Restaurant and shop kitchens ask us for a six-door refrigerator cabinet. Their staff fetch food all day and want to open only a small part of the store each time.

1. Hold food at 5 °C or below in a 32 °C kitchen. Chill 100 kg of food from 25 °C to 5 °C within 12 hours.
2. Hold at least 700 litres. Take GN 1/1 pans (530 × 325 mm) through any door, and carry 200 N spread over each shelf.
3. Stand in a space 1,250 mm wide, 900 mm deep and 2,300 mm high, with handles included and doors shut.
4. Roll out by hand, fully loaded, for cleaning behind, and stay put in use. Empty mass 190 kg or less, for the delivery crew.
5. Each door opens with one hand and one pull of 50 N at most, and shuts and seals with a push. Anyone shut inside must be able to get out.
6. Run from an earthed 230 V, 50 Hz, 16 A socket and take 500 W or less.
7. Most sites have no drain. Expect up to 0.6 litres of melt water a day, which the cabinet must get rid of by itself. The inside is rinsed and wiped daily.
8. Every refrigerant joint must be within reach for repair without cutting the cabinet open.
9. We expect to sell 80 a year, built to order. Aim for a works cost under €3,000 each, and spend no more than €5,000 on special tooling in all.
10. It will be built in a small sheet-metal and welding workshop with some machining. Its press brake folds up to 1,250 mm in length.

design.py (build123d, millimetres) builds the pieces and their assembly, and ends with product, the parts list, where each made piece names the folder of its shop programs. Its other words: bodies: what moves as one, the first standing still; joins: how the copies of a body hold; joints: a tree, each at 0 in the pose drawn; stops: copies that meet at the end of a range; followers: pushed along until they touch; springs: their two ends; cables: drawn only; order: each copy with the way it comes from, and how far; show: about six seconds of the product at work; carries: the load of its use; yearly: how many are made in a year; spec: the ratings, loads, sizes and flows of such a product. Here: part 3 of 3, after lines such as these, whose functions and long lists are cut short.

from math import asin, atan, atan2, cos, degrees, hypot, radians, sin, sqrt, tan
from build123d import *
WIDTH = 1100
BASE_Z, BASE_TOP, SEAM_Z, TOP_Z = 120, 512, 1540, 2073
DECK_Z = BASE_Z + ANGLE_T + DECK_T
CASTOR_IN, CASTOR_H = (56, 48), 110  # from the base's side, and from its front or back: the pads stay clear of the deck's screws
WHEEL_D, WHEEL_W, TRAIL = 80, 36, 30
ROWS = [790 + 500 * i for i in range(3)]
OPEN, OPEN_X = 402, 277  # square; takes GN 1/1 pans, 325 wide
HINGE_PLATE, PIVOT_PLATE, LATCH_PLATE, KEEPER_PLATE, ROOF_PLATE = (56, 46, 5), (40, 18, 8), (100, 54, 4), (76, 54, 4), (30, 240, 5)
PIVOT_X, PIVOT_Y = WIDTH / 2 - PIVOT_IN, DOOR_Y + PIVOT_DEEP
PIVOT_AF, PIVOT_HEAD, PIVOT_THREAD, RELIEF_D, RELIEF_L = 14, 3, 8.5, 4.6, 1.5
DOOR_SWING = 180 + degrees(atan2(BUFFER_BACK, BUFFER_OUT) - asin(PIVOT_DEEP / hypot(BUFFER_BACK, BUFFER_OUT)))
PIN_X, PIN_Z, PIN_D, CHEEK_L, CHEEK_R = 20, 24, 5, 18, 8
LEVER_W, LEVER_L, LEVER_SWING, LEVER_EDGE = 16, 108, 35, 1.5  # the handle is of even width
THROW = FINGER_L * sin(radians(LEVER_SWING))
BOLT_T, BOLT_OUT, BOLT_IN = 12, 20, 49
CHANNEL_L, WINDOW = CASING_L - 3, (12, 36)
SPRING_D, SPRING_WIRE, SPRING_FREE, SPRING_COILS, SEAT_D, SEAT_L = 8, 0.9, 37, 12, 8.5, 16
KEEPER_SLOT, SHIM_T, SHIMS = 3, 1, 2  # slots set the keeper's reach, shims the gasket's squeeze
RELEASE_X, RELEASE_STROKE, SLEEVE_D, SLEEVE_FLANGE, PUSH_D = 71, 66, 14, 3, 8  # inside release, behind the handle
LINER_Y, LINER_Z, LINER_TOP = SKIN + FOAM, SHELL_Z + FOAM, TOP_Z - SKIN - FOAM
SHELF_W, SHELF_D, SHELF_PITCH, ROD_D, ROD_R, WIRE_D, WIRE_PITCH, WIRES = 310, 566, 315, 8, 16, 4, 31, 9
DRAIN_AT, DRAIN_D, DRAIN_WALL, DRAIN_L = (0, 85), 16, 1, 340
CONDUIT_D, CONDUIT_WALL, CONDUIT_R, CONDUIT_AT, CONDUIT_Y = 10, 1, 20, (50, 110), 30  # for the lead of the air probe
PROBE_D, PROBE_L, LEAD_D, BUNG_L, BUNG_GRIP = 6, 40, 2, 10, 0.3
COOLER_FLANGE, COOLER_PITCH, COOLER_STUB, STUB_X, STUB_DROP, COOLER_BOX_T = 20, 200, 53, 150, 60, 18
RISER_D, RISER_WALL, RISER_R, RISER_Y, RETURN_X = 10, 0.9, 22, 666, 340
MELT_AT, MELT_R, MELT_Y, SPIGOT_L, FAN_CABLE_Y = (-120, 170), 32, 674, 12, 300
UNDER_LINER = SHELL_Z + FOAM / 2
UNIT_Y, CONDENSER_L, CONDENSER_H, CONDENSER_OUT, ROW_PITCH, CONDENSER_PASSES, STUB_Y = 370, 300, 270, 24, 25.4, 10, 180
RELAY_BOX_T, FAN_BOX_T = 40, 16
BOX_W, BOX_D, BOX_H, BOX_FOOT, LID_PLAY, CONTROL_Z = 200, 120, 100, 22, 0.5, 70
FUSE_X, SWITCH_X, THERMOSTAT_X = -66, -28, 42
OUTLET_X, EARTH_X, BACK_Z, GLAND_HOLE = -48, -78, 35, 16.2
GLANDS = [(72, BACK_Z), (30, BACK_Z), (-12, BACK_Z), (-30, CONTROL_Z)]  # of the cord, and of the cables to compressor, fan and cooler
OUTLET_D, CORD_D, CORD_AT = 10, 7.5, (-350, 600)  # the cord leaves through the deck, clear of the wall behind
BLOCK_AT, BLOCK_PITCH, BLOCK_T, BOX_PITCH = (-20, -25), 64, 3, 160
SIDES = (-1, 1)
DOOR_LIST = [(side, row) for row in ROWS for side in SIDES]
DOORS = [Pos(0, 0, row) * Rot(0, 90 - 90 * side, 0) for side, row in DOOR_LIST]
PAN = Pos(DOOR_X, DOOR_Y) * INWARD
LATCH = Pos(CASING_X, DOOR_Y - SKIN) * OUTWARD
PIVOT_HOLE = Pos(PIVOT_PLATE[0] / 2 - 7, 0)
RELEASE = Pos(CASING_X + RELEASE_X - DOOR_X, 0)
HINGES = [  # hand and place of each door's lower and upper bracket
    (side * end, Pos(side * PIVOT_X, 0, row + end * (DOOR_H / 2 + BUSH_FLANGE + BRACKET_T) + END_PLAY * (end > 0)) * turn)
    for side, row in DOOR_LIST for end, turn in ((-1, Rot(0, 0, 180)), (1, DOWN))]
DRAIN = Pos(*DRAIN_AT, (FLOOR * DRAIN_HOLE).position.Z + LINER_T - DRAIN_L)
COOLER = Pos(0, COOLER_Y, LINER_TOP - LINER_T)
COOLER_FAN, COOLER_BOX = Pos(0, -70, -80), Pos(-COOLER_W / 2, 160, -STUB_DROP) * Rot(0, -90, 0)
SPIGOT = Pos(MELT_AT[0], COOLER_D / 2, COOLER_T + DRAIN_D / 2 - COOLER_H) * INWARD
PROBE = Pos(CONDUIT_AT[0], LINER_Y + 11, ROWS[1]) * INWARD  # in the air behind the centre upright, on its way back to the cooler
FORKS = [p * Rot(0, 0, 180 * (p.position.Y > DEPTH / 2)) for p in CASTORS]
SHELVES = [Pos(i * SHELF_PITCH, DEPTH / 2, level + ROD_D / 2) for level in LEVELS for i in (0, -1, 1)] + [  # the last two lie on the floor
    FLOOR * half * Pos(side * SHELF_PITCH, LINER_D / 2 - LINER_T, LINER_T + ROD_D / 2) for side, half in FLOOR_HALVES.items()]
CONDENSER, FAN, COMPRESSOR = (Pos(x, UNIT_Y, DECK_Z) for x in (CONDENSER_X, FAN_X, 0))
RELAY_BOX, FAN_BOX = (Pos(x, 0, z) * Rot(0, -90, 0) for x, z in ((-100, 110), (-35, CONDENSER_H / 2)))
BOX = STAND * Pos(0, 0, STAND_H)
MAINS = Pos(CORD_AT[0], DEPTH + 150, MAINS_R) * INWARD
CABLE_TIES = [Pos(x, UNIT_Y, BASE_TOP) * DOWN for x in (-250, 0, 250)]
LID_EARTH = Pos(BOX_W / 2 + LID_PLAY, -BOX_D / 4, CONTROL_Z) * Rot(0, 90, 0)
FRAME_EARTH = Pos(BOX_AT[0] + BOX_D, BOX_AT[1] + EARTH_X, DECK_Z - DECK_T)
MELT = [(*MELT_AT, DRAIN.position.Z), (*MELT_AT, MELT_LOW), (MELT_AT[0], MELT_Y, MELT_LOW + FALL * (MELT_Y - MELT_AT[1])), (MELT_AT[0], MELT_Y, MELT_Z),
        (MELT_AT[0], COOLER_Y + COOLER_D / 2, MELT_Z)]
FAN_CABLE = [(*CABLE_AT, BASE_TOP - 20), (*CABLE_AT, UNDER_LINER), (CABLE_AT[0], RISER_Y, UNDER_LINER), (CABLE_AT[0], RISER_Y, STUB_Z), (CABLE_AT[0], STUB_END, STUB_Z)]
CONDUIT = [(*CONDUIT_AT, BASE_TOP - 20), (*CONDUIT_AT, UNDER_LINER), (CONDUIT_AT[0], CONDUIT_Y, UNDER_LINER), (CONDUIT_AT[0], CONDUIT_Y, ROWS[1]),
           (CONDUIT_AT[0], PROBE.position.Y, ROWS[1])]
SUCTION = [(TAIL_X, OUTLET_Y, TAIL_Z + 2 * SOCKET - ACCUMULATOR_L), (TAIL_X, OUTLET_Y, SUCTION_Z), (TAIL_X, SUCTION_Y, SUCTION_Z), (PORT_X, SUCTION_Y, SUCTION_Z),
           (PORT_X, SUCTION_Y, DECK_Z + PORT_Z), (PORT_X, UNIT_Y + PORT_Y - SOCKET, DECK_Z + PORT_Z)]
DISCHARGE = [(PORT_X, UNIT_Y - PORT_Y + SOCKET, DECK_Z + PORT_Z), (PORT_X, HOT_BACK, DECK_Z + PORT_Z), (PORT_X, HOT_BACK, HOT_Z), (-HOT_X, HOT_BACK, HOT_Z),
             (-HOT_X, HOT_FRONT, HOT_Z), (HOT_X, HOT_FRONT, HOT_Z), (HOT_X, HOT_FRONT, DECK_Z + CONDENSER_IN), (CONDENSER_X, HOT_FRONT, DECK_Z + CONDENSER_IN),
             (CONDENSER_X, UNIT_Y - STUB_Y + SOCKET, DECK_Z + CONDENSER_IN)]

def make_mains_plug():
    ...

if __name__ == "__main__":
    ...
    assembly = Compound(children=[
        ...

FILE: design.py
        MAINS * make_mains_plug(),  # Mains plug-1
    ])


# ---- The product
PAINT, STEEL, CHROME, COPPER = "#a3bad0 paint", "stainless steel", "chrome", "copper"
DC01, S235, SS304, BRASS = "steel DC01", "mild steel S235", "stainless steel 304", "brass C360"

MADE = {
    (S235, PAINT): ["Long rail", "Short rail", "Cross member", "Post", "Deck", "Castor pad"],
    (S235, "zinc steel"): ["Hinge plate", "Pivot plate", "Keeper plate", "Latch plate", "Roof plate"],
    (DC01, PAINT): ["Shell floor", "Lower wrap", "Upper wrap", "Strap", "Lower front", "Upper front", "Top cap", "Cap facet",
                    "Side cover", "Control cover", "Rear cover"],
    ("aluminium", PAINT): ["Door pan", "Bottom panel", "Corner facet"],  # 5754, which folds and welds well
    (SS304, STEEL): ["Liner floor", "Liner roof", "Liner wrap", "Liner front", "Ledge", "Drain", "Melt pipe", "Drip tray", "Overflow", "Probe conduit",
                     "Shelf rim", "Shelf bar", "Shelf wire", "Inner pan", "Bracket A", "Bracket B", "Wear plate", "Shim", "Latch spring"],
    ("stainless steel 303", STEEL): ["Pivot screw"],
    ("galvanised steel DX51D", "zinc steel"): ["Control box", "Control lid", "Control stand"],
    (BRASS, CHROME): ["Latch casing", "Lever", "Latch bolt", "Keeper"],
    (BRASS, "brass"): ["Reducer"],
    (COPPER, COPPER): ["Feed line", "Return line", "Capillary", "Suction line"],
    (COPPER, "black paint"): ["Discharge line"],  # epoxy, against the tray's water
    ("rubber EPDM", "dark grey rubber"): ["Buffer"],
    ("acetal (POM)", "black plastic"): ["Bush", "Roller"],
    ("PVC", "light grey plastic"): ["Breaker"],
    ("ABS", "light grey plastic"): ["Edge break"],
    ("foam", "dark grey rubber"): ["Gasket"],  # closed-cell EPDM sponge with a skin
    ("foam", "#e6d9a0 plastic"): ["Spacer", "Cabinet foam", "Door foam"],  # rigid polyurethane of 40 kg/m3, not a soft foam
}
STANDARD = {  # hinge, latch, keeper and pivot screws and castor bolts take thread lock, which is no piece here
    "ISO7380 M5x10": ["Hinge screw", "Deck screw", "Box screw", "Cooler screw"], "CLINCH M5": ["Deck nut", "Box nut"], "CLINCH M4": ["Block nut"],
    "ISO7045 M4x6": ["Panel screw", "Side screw", "Rear screw"], "ISO7045 M4x10": ["Latch screw", "Block screw"],
    "ISO7045 M4x12": ["Keeper screw"], "ISO10511 M4": ["Earth nut"], "ISO7089 M5": ["Panel washer"],
    "ISO4017 M8x12": ["Castor bolt"], "ISO4017 M6x40": ["Compressor bolt"], "CLINCH M6": ["Compressor nut"],
    "RIVET 4x2.8": ["Blind rivet"],
    "ISO2338 5x24": ["Lever pin"], "ISO2338 4x28": ["Roller pin"], "STUD M4x12": ["Earth stud"], "ISO7089 M4": ["Earth washer"],
    "ISO4035 M12x1": ["Fuse nut"], "ISO4035 M16x1.5": ["Gland nut"], "GLAND M16": ["Cord gland"],
}
CASTOR, FAN_UNIT = "swivel castor with brake, 80 x 36 nylon wheel, plate 105 x 80, 200 kg", "condenser fan 230 V 35 W, 230 mm, with foot and guard"
HERMETIC = "hermetic compressor R134a 230 V 300 W with relay, overload, capacitor and sleeved rubber mounts"
UNIT_COOLER = "ceiling unit cooler for reach-in cabinets: fan 230 V 30 W with guard, coated fins of 2 m2, drip pan"  # 35 W/K: 420 W from air of 3 C
INSIDE_RELEASE = "inside release for a refrigerator latch: sprung push rod with knob in a sealed sleeve, for a 62 mm door"
UNITS = {  # what is bought, its material, finish and grams
    "Castor plate": (CASTOR, "steel", "zinc steel", 300), "Castor fork": (CASTOR, "steel", "blackened steel", 320),
    "Castor wheel": (CASTOR, "PA6", "light grey plastic", 200),
    "Release sleeve": (INSIDE_RELEASE, "ABS", "light grey plastic", 12), "Release rod": (INSIDE_RELEASE, SS304, STEEL, 60),
    "Drain valve": ("duckbill drain valve for a 16 mm tube", "silicone", "white rubber", 3),
    "Relief valve": ("vacuum relief valve for a 60 mm wall, 22 mm tube, fully open at 100 Pa", "ABS", "white plastic", 12),
    "Cable tie": ("cable tie on a self-adhesive base", "PA6", "white plastic", 2),
    "Pour plug": ("blind grommet for a 30 mm hole", "rubber EPDM", "black rubber", 7),
    "Drain grommet": ("grommet 16 x 22", "rubber EPDM", "black rubber", 3), "Box grommet": ("grommet 10 x 16", "rubber EPDM", "black rubber", 2),
    "Tube grommet": ("grommet 10 x 16", "rubber EPDM", "black rubber", 2), "Deck grommet": ("grommet 10 x 16", "rubber EPDM", "black rubber", 2),
    "Door plug": ("blind grommet for a 20 mm hole", "silicone", "white rubber", 3),
    "Probe bung": ("bung for an 8 mm bore, with a 6 mm hole", "silicone", "white rubber", 1),
    "Lead bung": ("slit bung for an 8 mm bore, with a 2 mm hole", "silicone", "white rubber", 1),
    "Air probe": ("NTC temperature probe 6 x 40, sealed, with lead", SS304, STEEL, 10),  # a twin lead, on the thermostat's isolated low-voltage input
    "Cooler": (UNIT_COOLER, "aluminium", "white paint", 3800), "Cooler blades": (UNIT_COOLER, "aluminium", "aluminium", 120),
    "Cooler terminals": (UNIT_COOLER, "PA6 V0", "light grey plastic", 30),
    "Accumulator": ("copper suction accumulator, 0.25 l, 10 mm inlet, 8 mm outlet", "copper", COPPER, 280),
    "Inlet lagging": ("foam insulating tape, wound", "foam", "black rubber", 3),
    "Compressor": (HERMETIC, "steel", "black paint", 10800), "Relay box": (HERMETIC, "PA6 V0", "black plastic", 180),
    "Condenser": ("finned condenser 300 x 270 with shroud, copper tube", "copper", "dark grey paint", 3000),
    "Fan motor": (FAN_UNIT, "steel", "zinc steel", 1400), "Fan blades": (FAN_UNIT, "aluminium", "aluminium", 120),
    "Fan terminals": (FAN_UNIT, "PA6 V0", "black plastic", 20),
    "Drier": ("copper filter drier, 6 mm inlet, 2 mm outlet", "copper", COPPER, 35), "Lagging": ("foam insulating tape, wound", "foam", "black rubber", 50),
    "Thermostat": ("electronic thermostat 230 V 16 A with timed off-cycle defrost, 71 x 29 cut-out", "PC V0", "black plastic", 150),
    "Switch": ("rocker switch 230 V 16 A", "PA6 V0", "black plastic", 6), "Fuse holder": ("panel fuse holder M12 with fuse T 10 A", "bakelite", "black plastic", 10),
    "Terminal block": ("terminal block, 3 ways, 230 V 16 A", "PA6 V0", "white plastic", 30), "Mains plug": ("earthed mains plug 230 V 16 A", "PVC", "black plastic", 60),
}
pieces = {name: {"folder": name.lower().replace(" ", "_"), "material": material, "finish": finish} for (material, finish), names in MADE.items() for name in names}
pieces |= {name: {"bought": standard} for standard, names in STANDARD.items() for name in names}
pieces |= {name: dict(zip(("bought", "material", "finish", "grams"), unit)) for name, unit in UNITS.items()}
for name in STANDARD["ISO7045 M4x6"] + STANDARD["ISO7045 M4x10"] + STANDARD["ISO7380 M5x10"] + ["Keeper screw", "Panel washer", "Lever pin", "Roller pin"]:
    pieces[name]["finish"] = STEEL
pieces["Pivot screw"]["threads"] = [{"male": True, "d": 6, "pitch": 1, "from": [0, 0, -RELIEF_L], "to": [0, 0, -PIVOT_THREAD]}]
pieces["Pivot plate"]["threads"] = [{"male": False, "d": 6, "pitch": 1, "from": [PIVOT_HOLE.position.X, 0, 0], "to": [PIVOT_HOLE.position.X, 0, PIVOT_PLATE[2]]}]
pieces["Fuse holder"]["threads"] = [{"male": True, "d": 12, "pitch": 1, "from": [0, 0, 0], "to": [0, 0, -10]}]

UP, UNDER, FORE, AFT, LEFT, RIGHT = [0, 0, 1], [0, 0, -1], [0, -1, 0], [0, 1, 0], [-1, 0, 0], [1, 0, 0]


def some(name, count, batch=0):
    """The names of a batch of copies."""
    return [f"{name}-{batch * count + k + 1}" for k in range(count)]


def joined(names, host, how):
    return [[name, host, how] for name in names]


def put(names, way=None, travel=60, **more):
    return {"put": names if isinstance(names, list) else [names], **({"from": way, "travel": travel} if way else {}), **more}


def on_deck(screws, lift=45):
    """Four screws, brought in over the front and the rear rail."""
    return [put(screws[k::2], path=[[0, 0, lift], [0, way * 400, 0]]) for k, way in enumerate(SIDES)]


def point(place, *at):
    return list((place * Pos(*at)).position)


# Base and shell: one weldment, MIG on the angle, TIG on the sheet; the tapped plates are glued in after the powder coat
# The corners of every folded pan, and the ends of a shelf's rim, are welded too; a piece has no join with itself
joins = [[f"Long rail-{2 * f + i}", f"Short rail-{2 * f + j}", "weld"] for f in (0, 1) for i in (1, 2) for j in (1, 2)]
joins += [[post, f"Long rail-{k}", "weld"] for post, rails in zip(some("Post", 4), ((1, 4), (1, 4), (2, 3), (2, 3))) for k in rails]
joins += [[name, f"Long rail-{k}", "weld"] for name in some("Cross member", 2) + ["Deck-1"] for k in (1, 2)]
joins += [[pad, rail, "weld"] for k, pad in enumerate(some("Castor pad", 4)) for rail in (f"Long rail-{k % 2 + 1}", f"Short rail-{2 - k // 2}")]
joins += joined(["Long rail-3", "Long rail-4", "Short rail-3", "Short rail-4", "Lower wrap-1", "Lower front-1"], "Shell floor-1", "weld")
joins += [["Lower front-1", "Upper front-1", "weld"]] + [[f"{a} wrap-1", b, "weld"] for a in ("Lower", "Upper") for b in (f"{a} front-1", "Strap-1")]
joins += joined(some("Deck nut", 12), "Deck-1", "press") + [[nut, f"Cross member-{k // 2 + 1}", "press"] for k, nut in enumerate(some("Compressor nut", 4))]
joins += joined(some("Hinge plate", 8) + some("Keeper plate", 2), "Lower front-1", "glue") + joined(some("Hinge plate", 4, 2) + ["Keeper plate-3"], "Upper front-1", "glue")
joins += joined(some("Cap facet", 2), "Top cap-1", "weld") + joined(some("Corner facet", 4, 6), "Bottom panel-1", "weld")
order = [
    put("Long rail-1"), put(["Short rail-1"], RIGHT), put(["Short rail-2"], LEFT), put("Long rail-2", AFT),
    *[step for k in (0, 1) for step in ({"group": f"bearer {k + 1}", "steps": [put(f"Cross member-{k + 1}"), put(some("Compressor nut", 2, k), UNDER, 15)]},
                                        put(f"@bearer {k + 1}", UNDER))],
    put(some("Castor pad", 4), UNDER), {"group": "deck", "steps": [put("Deck-1"), put(["Earth stud-2", *some("Deck nut", 12)], UNDER, 15)]}, put("@deck", UP),
    put(some("Post", 4), UP), put(some("Long rail", 2, 1), UP), put(some("Short rail", 2, 1), UP),
    put("Shell floor-1", UP), put("Lower front-1", UP), put("Upper front-1", UP),
    {"group": "lower tier", "steps": [put("Lower wrap-1"), put("Strap-1", UP)]}, put("@lower tier", AFT, 750), put("Upper wrap-1", AFT, 750),
    put(some("Hinge plate", 12) + some("Keeper plate", 3), path=[[0, 60, 0], [0, 0, 1600]])]
order += [put([f"Castor {part}-{k}" for part in ("plate", "fork", "wheel")], UNDER) for k in range(1, 5)]
order += [put(some("Castor bolt", 16), UNDER, 120)]

# Liner: TIG welded, its ledges spot welded, with the cooler's lines and cable taped behind it; then the foam
lines = ["Feed line-1", "Return line-1", "Melt pipe-1"]
joins += joined(["Liner floor-1", "Liner roof-1", "Ledge-1", "Ledge-3"], "Liner wrap-1", "weld") + [["Drain-1", "Liner floor-1", "weld"]]
joins += joined(["Liner floor-1", "Liner roof-1", "Liner wrap-1", "Ledge-2", "Ledge-4", "Probe conduit-1"], "Liner front-1", "weld")
joins += joined(["Lower wrap-1", "Upper wrap-1", "Liner floor-1", "Liner wrap-1", "Liner roof-1", "Top cap-1", *lines], "Cabinet foam-1", "glue")
joins += joined(some("Roof plate", 2), "Liner roof-1", "glue")
joins += joined(some("Spacer", 4), "Shell floor-1", "glue")
joins += [[f"Spacer-{5 + 4 * k + i}", f"{tier} {'wrap' if i else 'front'}-1", "glue"] for k, tier in enumerate(("Lower", "Liner")) for i in range(4)]
grommets = some("Drain grommet", 2) + some("Tube grommet", 4)
joins += joined(grommets, "Shell floor-1", "snap") + [["Pour plug-1", "Upper wrap-1", "snap"], ["Relief valve-1", "Upper wrap-1", "glue"]]
for name, count in (("Breaker", 4), ("Buffer", 1)):
    joins += joined(some(name, 4 * count), "Lower front-1", "glue") + joined(some(name, 2 * count, 2), "Upper front-1", "glue")
joins += joined(some("Breaker", 24), "Cabinet foam-1", "glue")  # before the pour, sealant shuts their mitres, their gap to the liner, and the cap's rim
order += [
    {"group": "liner", "steps": [
        put("Liner wrap-1"), {"group": "liner floor", "steps": [put("Liner floor-1"), put("Drain-1", UNDER)]}, put("@liner floor", UNDER),
        put("Liner roof-1", UP), put(["Ledge-1", "Ledge-3"], FORE, 600),
        {"group": "liner front", "steps": [put("Liner front-1"), put(["Ledge-2", "Ledge-4"], AFT)]}, put("@liner front", FORE),
        put("Probe conduit-1", path=[[0, -15, 0], [0, 0, -800]]), put(some("Roof plate", 2), UP),
        *[put(name, way) for name, way in zip(some("Spacer", 4, 2), (FORE, RIGHT, AFT, LEFT))],
        put("Cord gland-5", FORE, 600), put("Gland nut-5", AFT, 15), put(lines, AFT, 560)]},
    *[put(name, path=[[10 * x, 10 * y, 0], [0, 0, 1600]]) for name, (x, y) in zip(some("Spacer", 4, 1), ((0, 3), (-1, 0), (0, -1), (1, 0)))],
    put(some("Spacer", 4), UP, 1600), put("@liner", UP, 1950), put("Relief valve-1", AFT, 80),
    put(grommets[:2], path=[[0, 0, -300], [0, -250, 0]]), put(grommets[2:], path=[[0, 0, -110], [0, -350, 0]]),
    put(some("Breaker", 24)[::2], FORE, 80), put(some("Breaker", 24)[1::2], FORE, 80),
    {"group": "cap", "steps": [put("Top cap-1"), put(some("Cap facet", 2), FORE)]}, put("@cap", UP),
    put(some("Blind rivet", 2), RIGHT, 15), put(some("Blind rivet", 2, 1), AFT, 15), put(some("Blind rivet", 2, 2), LEFT, 15),
    put("Cabinet foam-1", in_place="poured"), put("Pour plug-1", AFT, 15), put(some("Buffer", 6), FORE, 15)]

circuit = ["Compressor-1", "Discharge line-1", "Condenser-1", "Drier-1", "Capillary-1", "Reducer-1", "Feed line-1", "Cooler-1", "Return line-1", "Accumulator-1", "Suction line-1"]
joins += [[a, b, "solder"] for a, b in zip(circuit, circuit[1:] + circuit[:1])] + [["Capillary-1", "Suction line-1", "solder"]]
joins += [["Lagging-1", "Suction line-1", "glue"], ["Inlet lagging-1", "Feed line-1", "glue"], ["Melt pipe-1", "Cooler-1", "glue"]]
joins += [["Drain valve-1", "Drain-1", "press"], ["Drain valve-2", "Melt pipe-1", "press"]]
joins += joined(some("Overflow", 2), "Drip tray-1", "weld") + [["Drip tray-1", "Deck-1", "rests"]]

order += [
    put(["Cooler-1", "Cooler blades-1", "Cooler terminals-1"], path=[[0, -SPIGOT_L - 2, 0], [0, 0, -75], [OPEN_X, 0, 0], [0, -600, 0]]),
    put(some("Cooler screw", 4), path=[[0, 0, -130], [0, -500, 0]]),
    {"group": "exchanger", "steps": [put("Suction line-1"), put("Accumulator-1", UP), put("Capillary-1", path=[[0, 0, 10], [300, 0, 0]]), put("Reducer-1", UP)]},
    put("@exchanger", path=[[0, 0, -18], [-40, 0, 0], [0, 0, 45], [0, 700, 0]]),
    put("Drier-1", path=[[0, 15, 0], [0, 0, 40], [120, 0, 0]]), put("Condenser-1", path=[[0, 12, 0], [0, 0, 40], [160, 0, 0]]),
    *on_deck(some("Deck screw", 4)), put(["Fan motor-1", "Fan blades-1", "Fan terminals-1"], path=[[-50, 0, 0], [0, 0, 40], [0, 500, 0]]), *on_deck(some("Deck screw", 4, 1)),
    put(["Compressor-1", "Relay box-1"], path=[[0, -12, 0], [0, 0, 40], [-700, 0, 0]]), put(some("Compressor bolt", 4), path=[[0, 0, 45], [0, 0, 200], [-700, 0, 0]]),
    {"group": "tray", "steps": [put("Drip tray-1"), put(some("Overflow", 2), UNDER)]}, put("@tray", path=[[0, 0, 55], [0, -260, 0]]),
    put("Discharge line-1", path=[[0, -12, 0], [0, 0, 45], [0, -300, 0]]), put(["Lagging-1", "Inlet lagging-1"], in_place="wound"),
    put(some("Drain valve", 2), path=[[0, 0, -13], [0, -400, 0]])]

# Controls: wired on the bench. The earth studs are clinched in and sit on bare metal; the cores' ring lugs aren't drawn
joins += joined(["Thermostat-1", "Switch-1", "Box grommet-1"], "Control box-1", "snap") + [["Deck grommet-1", "Deck-1", "snap"]]
joins += [[stud, host, "press"] for stud, host in zip(some("Earth stud", 3), ("Control box-1", "Deck-1", "Control lid-1"))]
joins += joined(some("Box nut", 4) + some("Block nut", 2), "Control stand-1", "press") + joined(some("Cable tie", 3), "Shell floor-1", "glue")
joins += joined(["Probe bung-1", "Lead bung-1"], "Probe conduit-1", "press") + [["Air probe-1", "Probe bung-1", "press"]]
order += [
    {"group": "box", "steps": [
        put("Control box-1"), put(["Earth stud-1", "Box grommet-1", *some("Cord gland", 4)], RIGHT, 20), put("Earth washer-1", LEFT, 15), put("Earth nut-1", LEFT, 15),
        put(some("Gland nut", 4), LEFT, 15), put("Fuse holder-1", LEFT, 40), put("Fuse nut-1", RIGHT, 35), put(["Thermostat-1", "Switch-1"], LEFT, 70)]},
    {"group": "lid", "steps": [put("Control lid-1"), put("Earth stud-3", FORE, 20), put("Earth washer-3", AFT, 15), put("Earth nut-3", AFT, 15)]},
    {"group": "controls", "steps": [
        put("Control stand-1"), put(some("Box nut", 4) + some("Block nut", 2), UNDER, 15), put("@box", UP), put("Terminal block-1", UP, 110),
        put(some("Box screw", 2) + some("Block screw", 2), UP, 110), put("@lid", UP, 110), put(some("Box screw", 2, 1), UP, 15)]},
    *[put(f"Earth {part}-2", path=[[0, 0, 60], [0, -250, 0]]) for part in ("washer", "nut")], put("Deck grommet-1", UNDER, 15),
    put(some("Cable tie", 3), path=[[0, 0, -45], [0, 400, 0]]),
    put("@controls", path=[[60, 0, 0], [0, 0, 38], [0, 640, 0]]), put(some("Deck screw", 4, 2), path=[[0, 0, 50], [-150, 0, 0]]),
    *[put(name, path=[[0, 45, 0], [OPEN_X - CONDUIT_AT[0], 0, 0], [0, -200, 0]]) for name in ("Probe bung-1", "Air probe-1")],
    put("Lead bung-1", path=[[0, 0, -40], [0, -150, 0]])]


def wire(colour, *stations, d=2.5):
    return {"d": d, "finish": f"{colour} rubber", "through": [["cabinet", at, way] for at, way in stations]}


def in_box(x, y, z):
    return point(BOX, x, y, z)


def terminal(k, side):
    return in_box(BLOCK_AT[0] + 16 * k, BLOCK_AT[1] + 12 * side, 10)

def gland(k, out):
    """A point on the axis of a gland, so far outside the box."""
    return in_box(GLANDS[k][0], -BOX_D / 2 - out, GLANDS[k][1])


# Live: plug, terminal, fuse, switch, thermostat, terminal, then compressor and fan side by side. Three-core cables are sheathed from gland to motor
STUD, LID_STUD = in_box(EARTH_X, 8 - BOX_D / 2, BACK_Z), point(BOX * LID_EARTH, 0, 0, 8)
LIVE, NEUTRAL, EARTH = "brown", "blue", "green"
supply, neutral, relay, probe = (in_box(THERMOSTAT_X + dx, BOX_D / 2 - 60, CONTROL_Z) for dx in (-24, -8, 8, 24))
switch_in, switch_out = (in_box(SWITCH_X + dx, BOX_D / 2 - 17, CONTROL_Z) for dx in (-4, 4))
lead_way, frame_way, lid_way = (in_box(OUTLET_X + dx, -BOX_D / 2, BACK_Z) for dx in (2.6, -2.6, 0))
cables = [
    wire("black", (point(MAINS), FORE), ([*CORD_AT, DECK_Z - 30], UP), ([*CORD_AT, DECK_Z + 30], UP), (gland(0, 30), LEFT), (gland(0, -8), LEFT), d=CORD_D),  # 2 m long, drawn short
    *[wire(colour, (gland(0, -8), LEFT), (end, UNDER)) for colour, end in ((LIVE, terminal(-1, 1)), (NEUTRAL, terminal(0, 1)), (EARTH, STUD))],
    wire(LIVE, (terminal(-1, 1), LEFT), (in_box(FUSE_X, BOX_D / 2 - 32, CONTROL_Z), LEFT)),
    wire(LIVE, (in_box(FUSE_X + 5, BOX_D / 2 - 26, CONTROL_Z), AFT), (switch_in, LEFT)), wire(LIVE, (switch_out, RIGHT), (supply, LEFT)),
    wire(NEUTRAL, (terminal(0, -1), UP), (neutral, LEFT)), wire(LIVE, (relay, RIGHT), (terminal(1, 1), UNDER)),
    wire("grey", (probe, RIGHT), (lead_way, RIGHT), ([*CONDUIT_AT, CONDUIT[0][2] - 10], UP), ([*CONDUIT_AT, UNDER_LINER - CONDUIT_R], UP),
         ([CONDUIT_AT[0], CONDUIT_AT[1] - CONDUIT_R, UNDER_LINER], FORE), ([CONDUIT_AT[0], CONDUIT_Y + CONDUIT_R, UNDER_LINER], FORE),
         *[([CONDUIT_AT[0], CONDUIT_Y, z], UP) for z in (UNDER_LINER + CONDUIT_R, ROWS[1] - CONDUIT_R)],
         ([CONDUIT_AT[0], CONDUIT_Y + CONDUIT_R, ROWS[1]], AFT), (point(PROBE, 0, 0, -BUNG_L), AFT), d=LEAD_D),
    wire(EARTH, (STUD, UP), (frame_way, RIGHT), (point(FRAME_EARTH, 0, 0, 8), UNDER)),
    wire(EARTH, (STUD, UP), (lid_way, RIGHT), (in_box(0, -BOX_D / 2 - 45, CONTROL_Z), AFT), (in_box(BOX_W / 2 + 12, -BOX_D / 2, CONTROL_Z), LEFT), (LID_STUD, LEFT))]
for k, box, depth, frame, run in ((1, COMPRESSOR * RELAY_BOX, RELAY_BOX_T, (0, 40, -17), []), (2, FAN * FAN_BOX, FAN_BOX_T, (0, 30, 0), CABLE_TIES)):
    sheath_end = point(box, 0, 0, depth + 15)
    cables += [wire("black", (gland(k, -8), RIGHT), (gland(k, 30), RIGHT), *[(point(tie, 0, 0, 8), RIGHT) for tie in run], (sheath_end, RIGHT), d=CORD_D)]
    for colour, start, end in ((NEUTRAL, terminal(0, -1), (0, -8, depth)), (LIVE, terminal(1, -1), (0, 8, depth)), (EARTH, STUD, frame)):
        cables += [wire(colour, (start, UP), (gland(k, -8), RIGHT)), wire(colour, (sheath_end, RIGHT), (point(box, *end), RIGHT))]

# The cooler's fan runs whenever the switch is on, and thaws the fins in the thermostat's pauses
corners = [Vector(p) for p in FAN_CABLE]
ways = [(b - a).normalized() for a, b in zip(corners, corners[1:])]
buried = [(list(corner + way * RISER_R * side), list(way)) for corner, *pair in zip(corners[1:], ways, ways[1:]) for side, way in zip(SIDES, pair)]
sheath_end = point(COOLER * COOLER_BOX, 0, 25, COOLER_BOX_T / 2)
cables += [wire("black", (gland(3, -8), RIGHT), (gland(3, 30), RIGHT), (list(corners[0]), UP), *buried, (sheath_end, FORE), d=CORD_D)]
for colour, start, end, way in ((NEUTRAL, terminal(0, -1), (-8, -33, 9), FORE), (LIVE, switch_out, (8, -33, 9), FORE), (EARTH, STUD, (0, 0, 0), RIGHT)):
    cables += [wire(colour, (start, RIGHT if colour == LIVE else UP), (gland(3, -8), RIGHT)), wire(colour, (sheath_end, FORE), (point(COOLER * COOLER_BOX, *end), way))]

# Shelves: resistance welded; each goes in by a door and slides along its ledges
for k in range(len(SHELVES)):
    rim, bar, wires = f"Shelf rim-{k + 1}", f"Shelf bar-{k + 1}", some("Shelf wire", WIRES, k)
    joins += joined([bar, *wires], rim, "weld") + joined(wires, bar, "weld") + [[rim, seat, "rests"] for seat in (some("Ledge", 2, k // 3) if k < 6 else ["Liner floor-1"])]
    across = [[SHELF_PITCH, 0, 0]] if k in (0, 3) else []
    order += [{"group": f"shelf {k + 1}", "steps": [put(rim), put(bar, UP, 20), put(wires, UP, 20)]}, put(f"@shelf {k + 1}", path=[[0, 0, 30], *across, [0, -700, 0]])]

# Doors and their latches
bodies, joints, stops, followers, springs = {"cabinet": []}, [], [], [], []
brackets = [f"Bracket {'A' if hand > 0 else 'B'}-{k // 2 + 1}" for k, (hand, _) in enumerate(HINGES)]
for k, (bush, bracket) in enumerate(zip(some("Bush", 12), brackets)):
    joins += [[bush, bracket, "press"]]
    order += [{"group": f"hinge {k + 1}", "steps": [put(bracket), put(bush, (UP, UNDER)[k % 2], 10)]}, put(f"@hinge {k + 1}", FORE)]
order += [put(some("Hinge screw", 24), FORE, 15)]
for k, ((side, row), door) in enumerate(zip(DOOR_LIST, DOORS)):
    n, way = k + 1, [0, 0, side]
    skin, back, inner, foam, backing, wear, casing, lever, bolt, spring, pin, keeper, roller, axle = (f"{name}-{n}" for name in (
        "Door pan", "Edge break", "Inner pan", "Door foam", "Latch plate", "Wear plate", "Latch casing", "Lever", "Latch bolt", "Latch spring",
        "Lever pin", "Keeper", "Roller", "Roller pin"))
    facets, plates, screws = some("Corner facet", 4, k), some("Pivot plate", 2, k), some("Latch screw", 4, k)
    gaskets, sleeve, rod, plug = some("Gasket", 4, k), f"Release sleeve-{n}", f"Release rod-{n}", f"Door plug-{n}"
    joins += joined(facets, skin, "weld") + joined([*plates, backing], skin, "glue") + joined([skin, inner, back], foam, "glue")
    joins += joined([skin, inner, *gaskets], back, "glue") + [[gaskets[i], gaskets[i - 1], "glue"] for i in range(4)]
    joins += [[pin, casing, "press"], [axle, keeper, "press"], [sleeve, inner, "glue"], [plug, inner, "snap"]]
    bodies[f"door {n}"] = [skin, back, inner, foam, backing, wear, casing, spring, pin, *facets, *plates, *screws, *gaskets, sleeve, plug, *some("Pivot screw", 2, k)]
    bodies[f"lever {n}"], bodies[f"bolt {n}"], bodies[f"release {n}"] = [lever], [bolt], [rod]
    joints += [
        {"name": f"door {n}", "type": "hinge", "on": "cabinet", "moves": f"door {n}", "at": [side * PIVOT_X, PIVOT_Y, row], "axis": way,
         "range": [0, DOOR_SWING], "after": {f"lever {n}": LEVER_SWING}, "holds_by": [bolt, roller]},
        {"name": f"lever {n}", "type": "hinge", "on": f"door {n}", "moves": f"lever {n}", "at": point(door * LATCH, PIN_X, 0, PIN_Z), "axis": [0, 0, -side], "range": [0, LEVER_SWING]},
        {"name": f"bolt {n}", "type": "slide", "on": f"door {n}", "moves": f"bolt {n}", "at": point(door * LATCH, PIN_X, 0, BOLT_T / 2), "axis": [side, 0, 0], "range": [0, THROW]},
        {"name": f"release {n}", "type": "slide", "on": f"door {n}", "moves": f"release {n}", "at": point(door * PAN * RELEASE), "axis": FORE,
         "range": [0, RELEASE_STROKE], "after": {f"lever {n}": LEVER_SWING}}]  # the rod itself lifts the lever
    stops += [{"joint": f"door {n}", "at": DOOR_SWING, "between": [skin, f"Buffer-{n}"]}, {"joint": f"release {n}", "at": RELEASE_STROKE, "between": [rod, sleeve]},
              *[{"joint": f"lever {n}", "at": end, "between": [lever, casing]} for end in (0, LEVER_SWING)]]
    followers += [{"joint": f"bolt {n}", "between": [bolt, lever], "toward": -1}]
    springs += [{"copy": spring, "from": [f"bolt {n}", point(door * LATCH, BOLT_IN - SEAT_L, 0, BOLT_T / 2)], "to": [f"door {n}", point(door * LATCH, CHANNEL_L, 0, BOLT_T / 2)]}]
    order += [
        {"group": f"door {n}", "steps": [
            put(skin), put(facets, FORE), put(backing, path=[[20 * side, 0, 0], [0, 60, 0]]),
            *[put(name, path=[[-20 * side, 0, -20 * side * end], [0, 60, 0]]) for name, end in zip(plates, (-1, 1))],
            {"group": f"back {n}", "steps": [put(inner), put(back, AFT)]}, put(f"@back {n}", AFT),
            put(foam, in_place="poured"), put(plug, AFT, 15), put([sleeve, rod], AFT, 70), put(gaskets[::2], AFT), put(gaskets[1::2], AFT),
            {"group": f"latch {n}", "steps": [put(casing), put(spring, [-side, 0, 0]), put(bolt, [-side, 0, 0]), put(lever, FORE), put(pin, UP, 30), put(wear, AFT)]},
            put(f"@latch {n}", FORE), put(screws, FORE, 15)]},
        put(f"@door {n}", FORE, 160), put(f"Pivot screw-{2 * k + 1}", UNDER, 14.5), put(f"Pivot screw-{2 * k + 2}", UP, 14.5),
        {"group": f"keeper {n}", "steps": [put(keeper), put(roller, FORE, 15), put(axle, UP, 30)]},
        *[put(name, path=[[-10 * side, 0, 0], [0, -80, 0]]) for name in [*some("Shim", SHIMS, k), f"@keeper {n}"]],
        put(some("Keeper screw", 2, k), FORE, 15)]

# Covers, castors and fan; a castor's brake is inside the bought unit and has no joint
order += [
    {"group": "panel", "steps": [put("Bottom panel-1"), put(some("Corner facet", 4, 6), FORE)]}, put("@panel", FORE),
    *[put(some("Panel washer", 2, k), path=[[0, 20, 0], [60 * side, 0, 0]]) for k, side in enumerate(SIDES)],
    put("Control cover-1", LEFT), put("Side cover-1", RIGHT), put("Rear cover-1", AFT), put(some("Rear screw", 4), AFT, 15),
    put(some("Panel screw", 2) + some("Side screw", 2) + some("Side screw", 2, 3), LEFT, 15),
    put(some("Panel screw", 2, 1) + some("Side screw", 2, 1) + some("Side screw", 2, 2), RIGHT, 15), put("Mains plug-1", AFT)]
for n, fork in enumerate(FORKS, 1):
    bodies[f"fork {n}"], bodies[f"wheel {n}"] = [f"Castor fork-{n}"], [f"Castor wheel-{n}"]
    joints += [{"name": f"swivel {n}", "type": "hinge", "on": "cabinet", "moves": f"fork {n}", "at": point(fork, 0, 0, CASTOR_H), "axis": UP},
               {"name": f"wheel {n}", "type": "hinge", "on": f"fork {n}", "moves": f"wheel {n}", "at": point(fork, 0, TRAIL, WHEEL_D / 2), "axis": RIGHT}]
bodies["fan"], bodies["cooler fan"] = ["Fan blades-1"], ["Cooler blades-1"]
joints += [{"name": "fan", "type": "hinge", "on": "cabinet", "moves": "fan", "at": point(FAN, 50, 0, CONDENSER_H / 2), "axis": RIGHT},
           {"name": "cooler fan", "type": "hinge", "on": "cabinet", "moves": "cooler fan", "at": point(COOLER * COOLER_FAN), "axis": UP}]

product = {
    "name": "Six-door upright chiller", "yearly": 80, "pieces": pieces, "bodies": bodies, "joins": joins, "joints": joints, "stops": stops,
    "followers": followers, "springs": springs, "cables": cables, "order": order,
    "carries": [{"on": some("Shelf wire", WIRES * len(SHELVES)), "newtons": 200 * len(SHELVES)}],
    "show": [{"move": {"lever 4": LEVER_SWING, "lever 5": LEVER_SWING}, "seconds": 0.7}, {"move": {"door 4": 110, "door 5": 110}, "seconds": 1.6},
             {"move": {"lever 4": 0, "lever 5": 0, "fan": 720, "cooler fan": 720}, "seconds": 0.8}, {"move": {"lever 4": LEVER_SWING, "lever 5": LEVER_SWING}, "seconds": 0.5},
             {"move": {"door 4": 0, "door 5": 0}, "seconds": 1.6}, {"move": {"lever 4": 0, "lever 5": 0}, "seconds": 0.6}],
    "spec": {"size": [WIDTH, None, TOP_Z], "volts": 230, "watts": 365,
             "work": [{"drive": "lever 4", "by": "hand", "out": "bolt 4", "travel": THROW - 0.2, "newtons": 30}],
             "flows": [{"of": "water", "bar": 0, "in": [*DRAIN_AT, LINER_Z], "out": point(DRAIN, 0, 0, 5), "bore": 12},
                       {"of": "water", "bar": 0, "in": point(COOLER * SPIGOT), "out": point(Pos(*MELT[0]), 0, 0, 5), "bore": 12},
                       {"of": "refrigerant", "bar": 16, "in": DISCHARGE[0], "out": SUCTION[-1], "bore": 0.9}]},
}
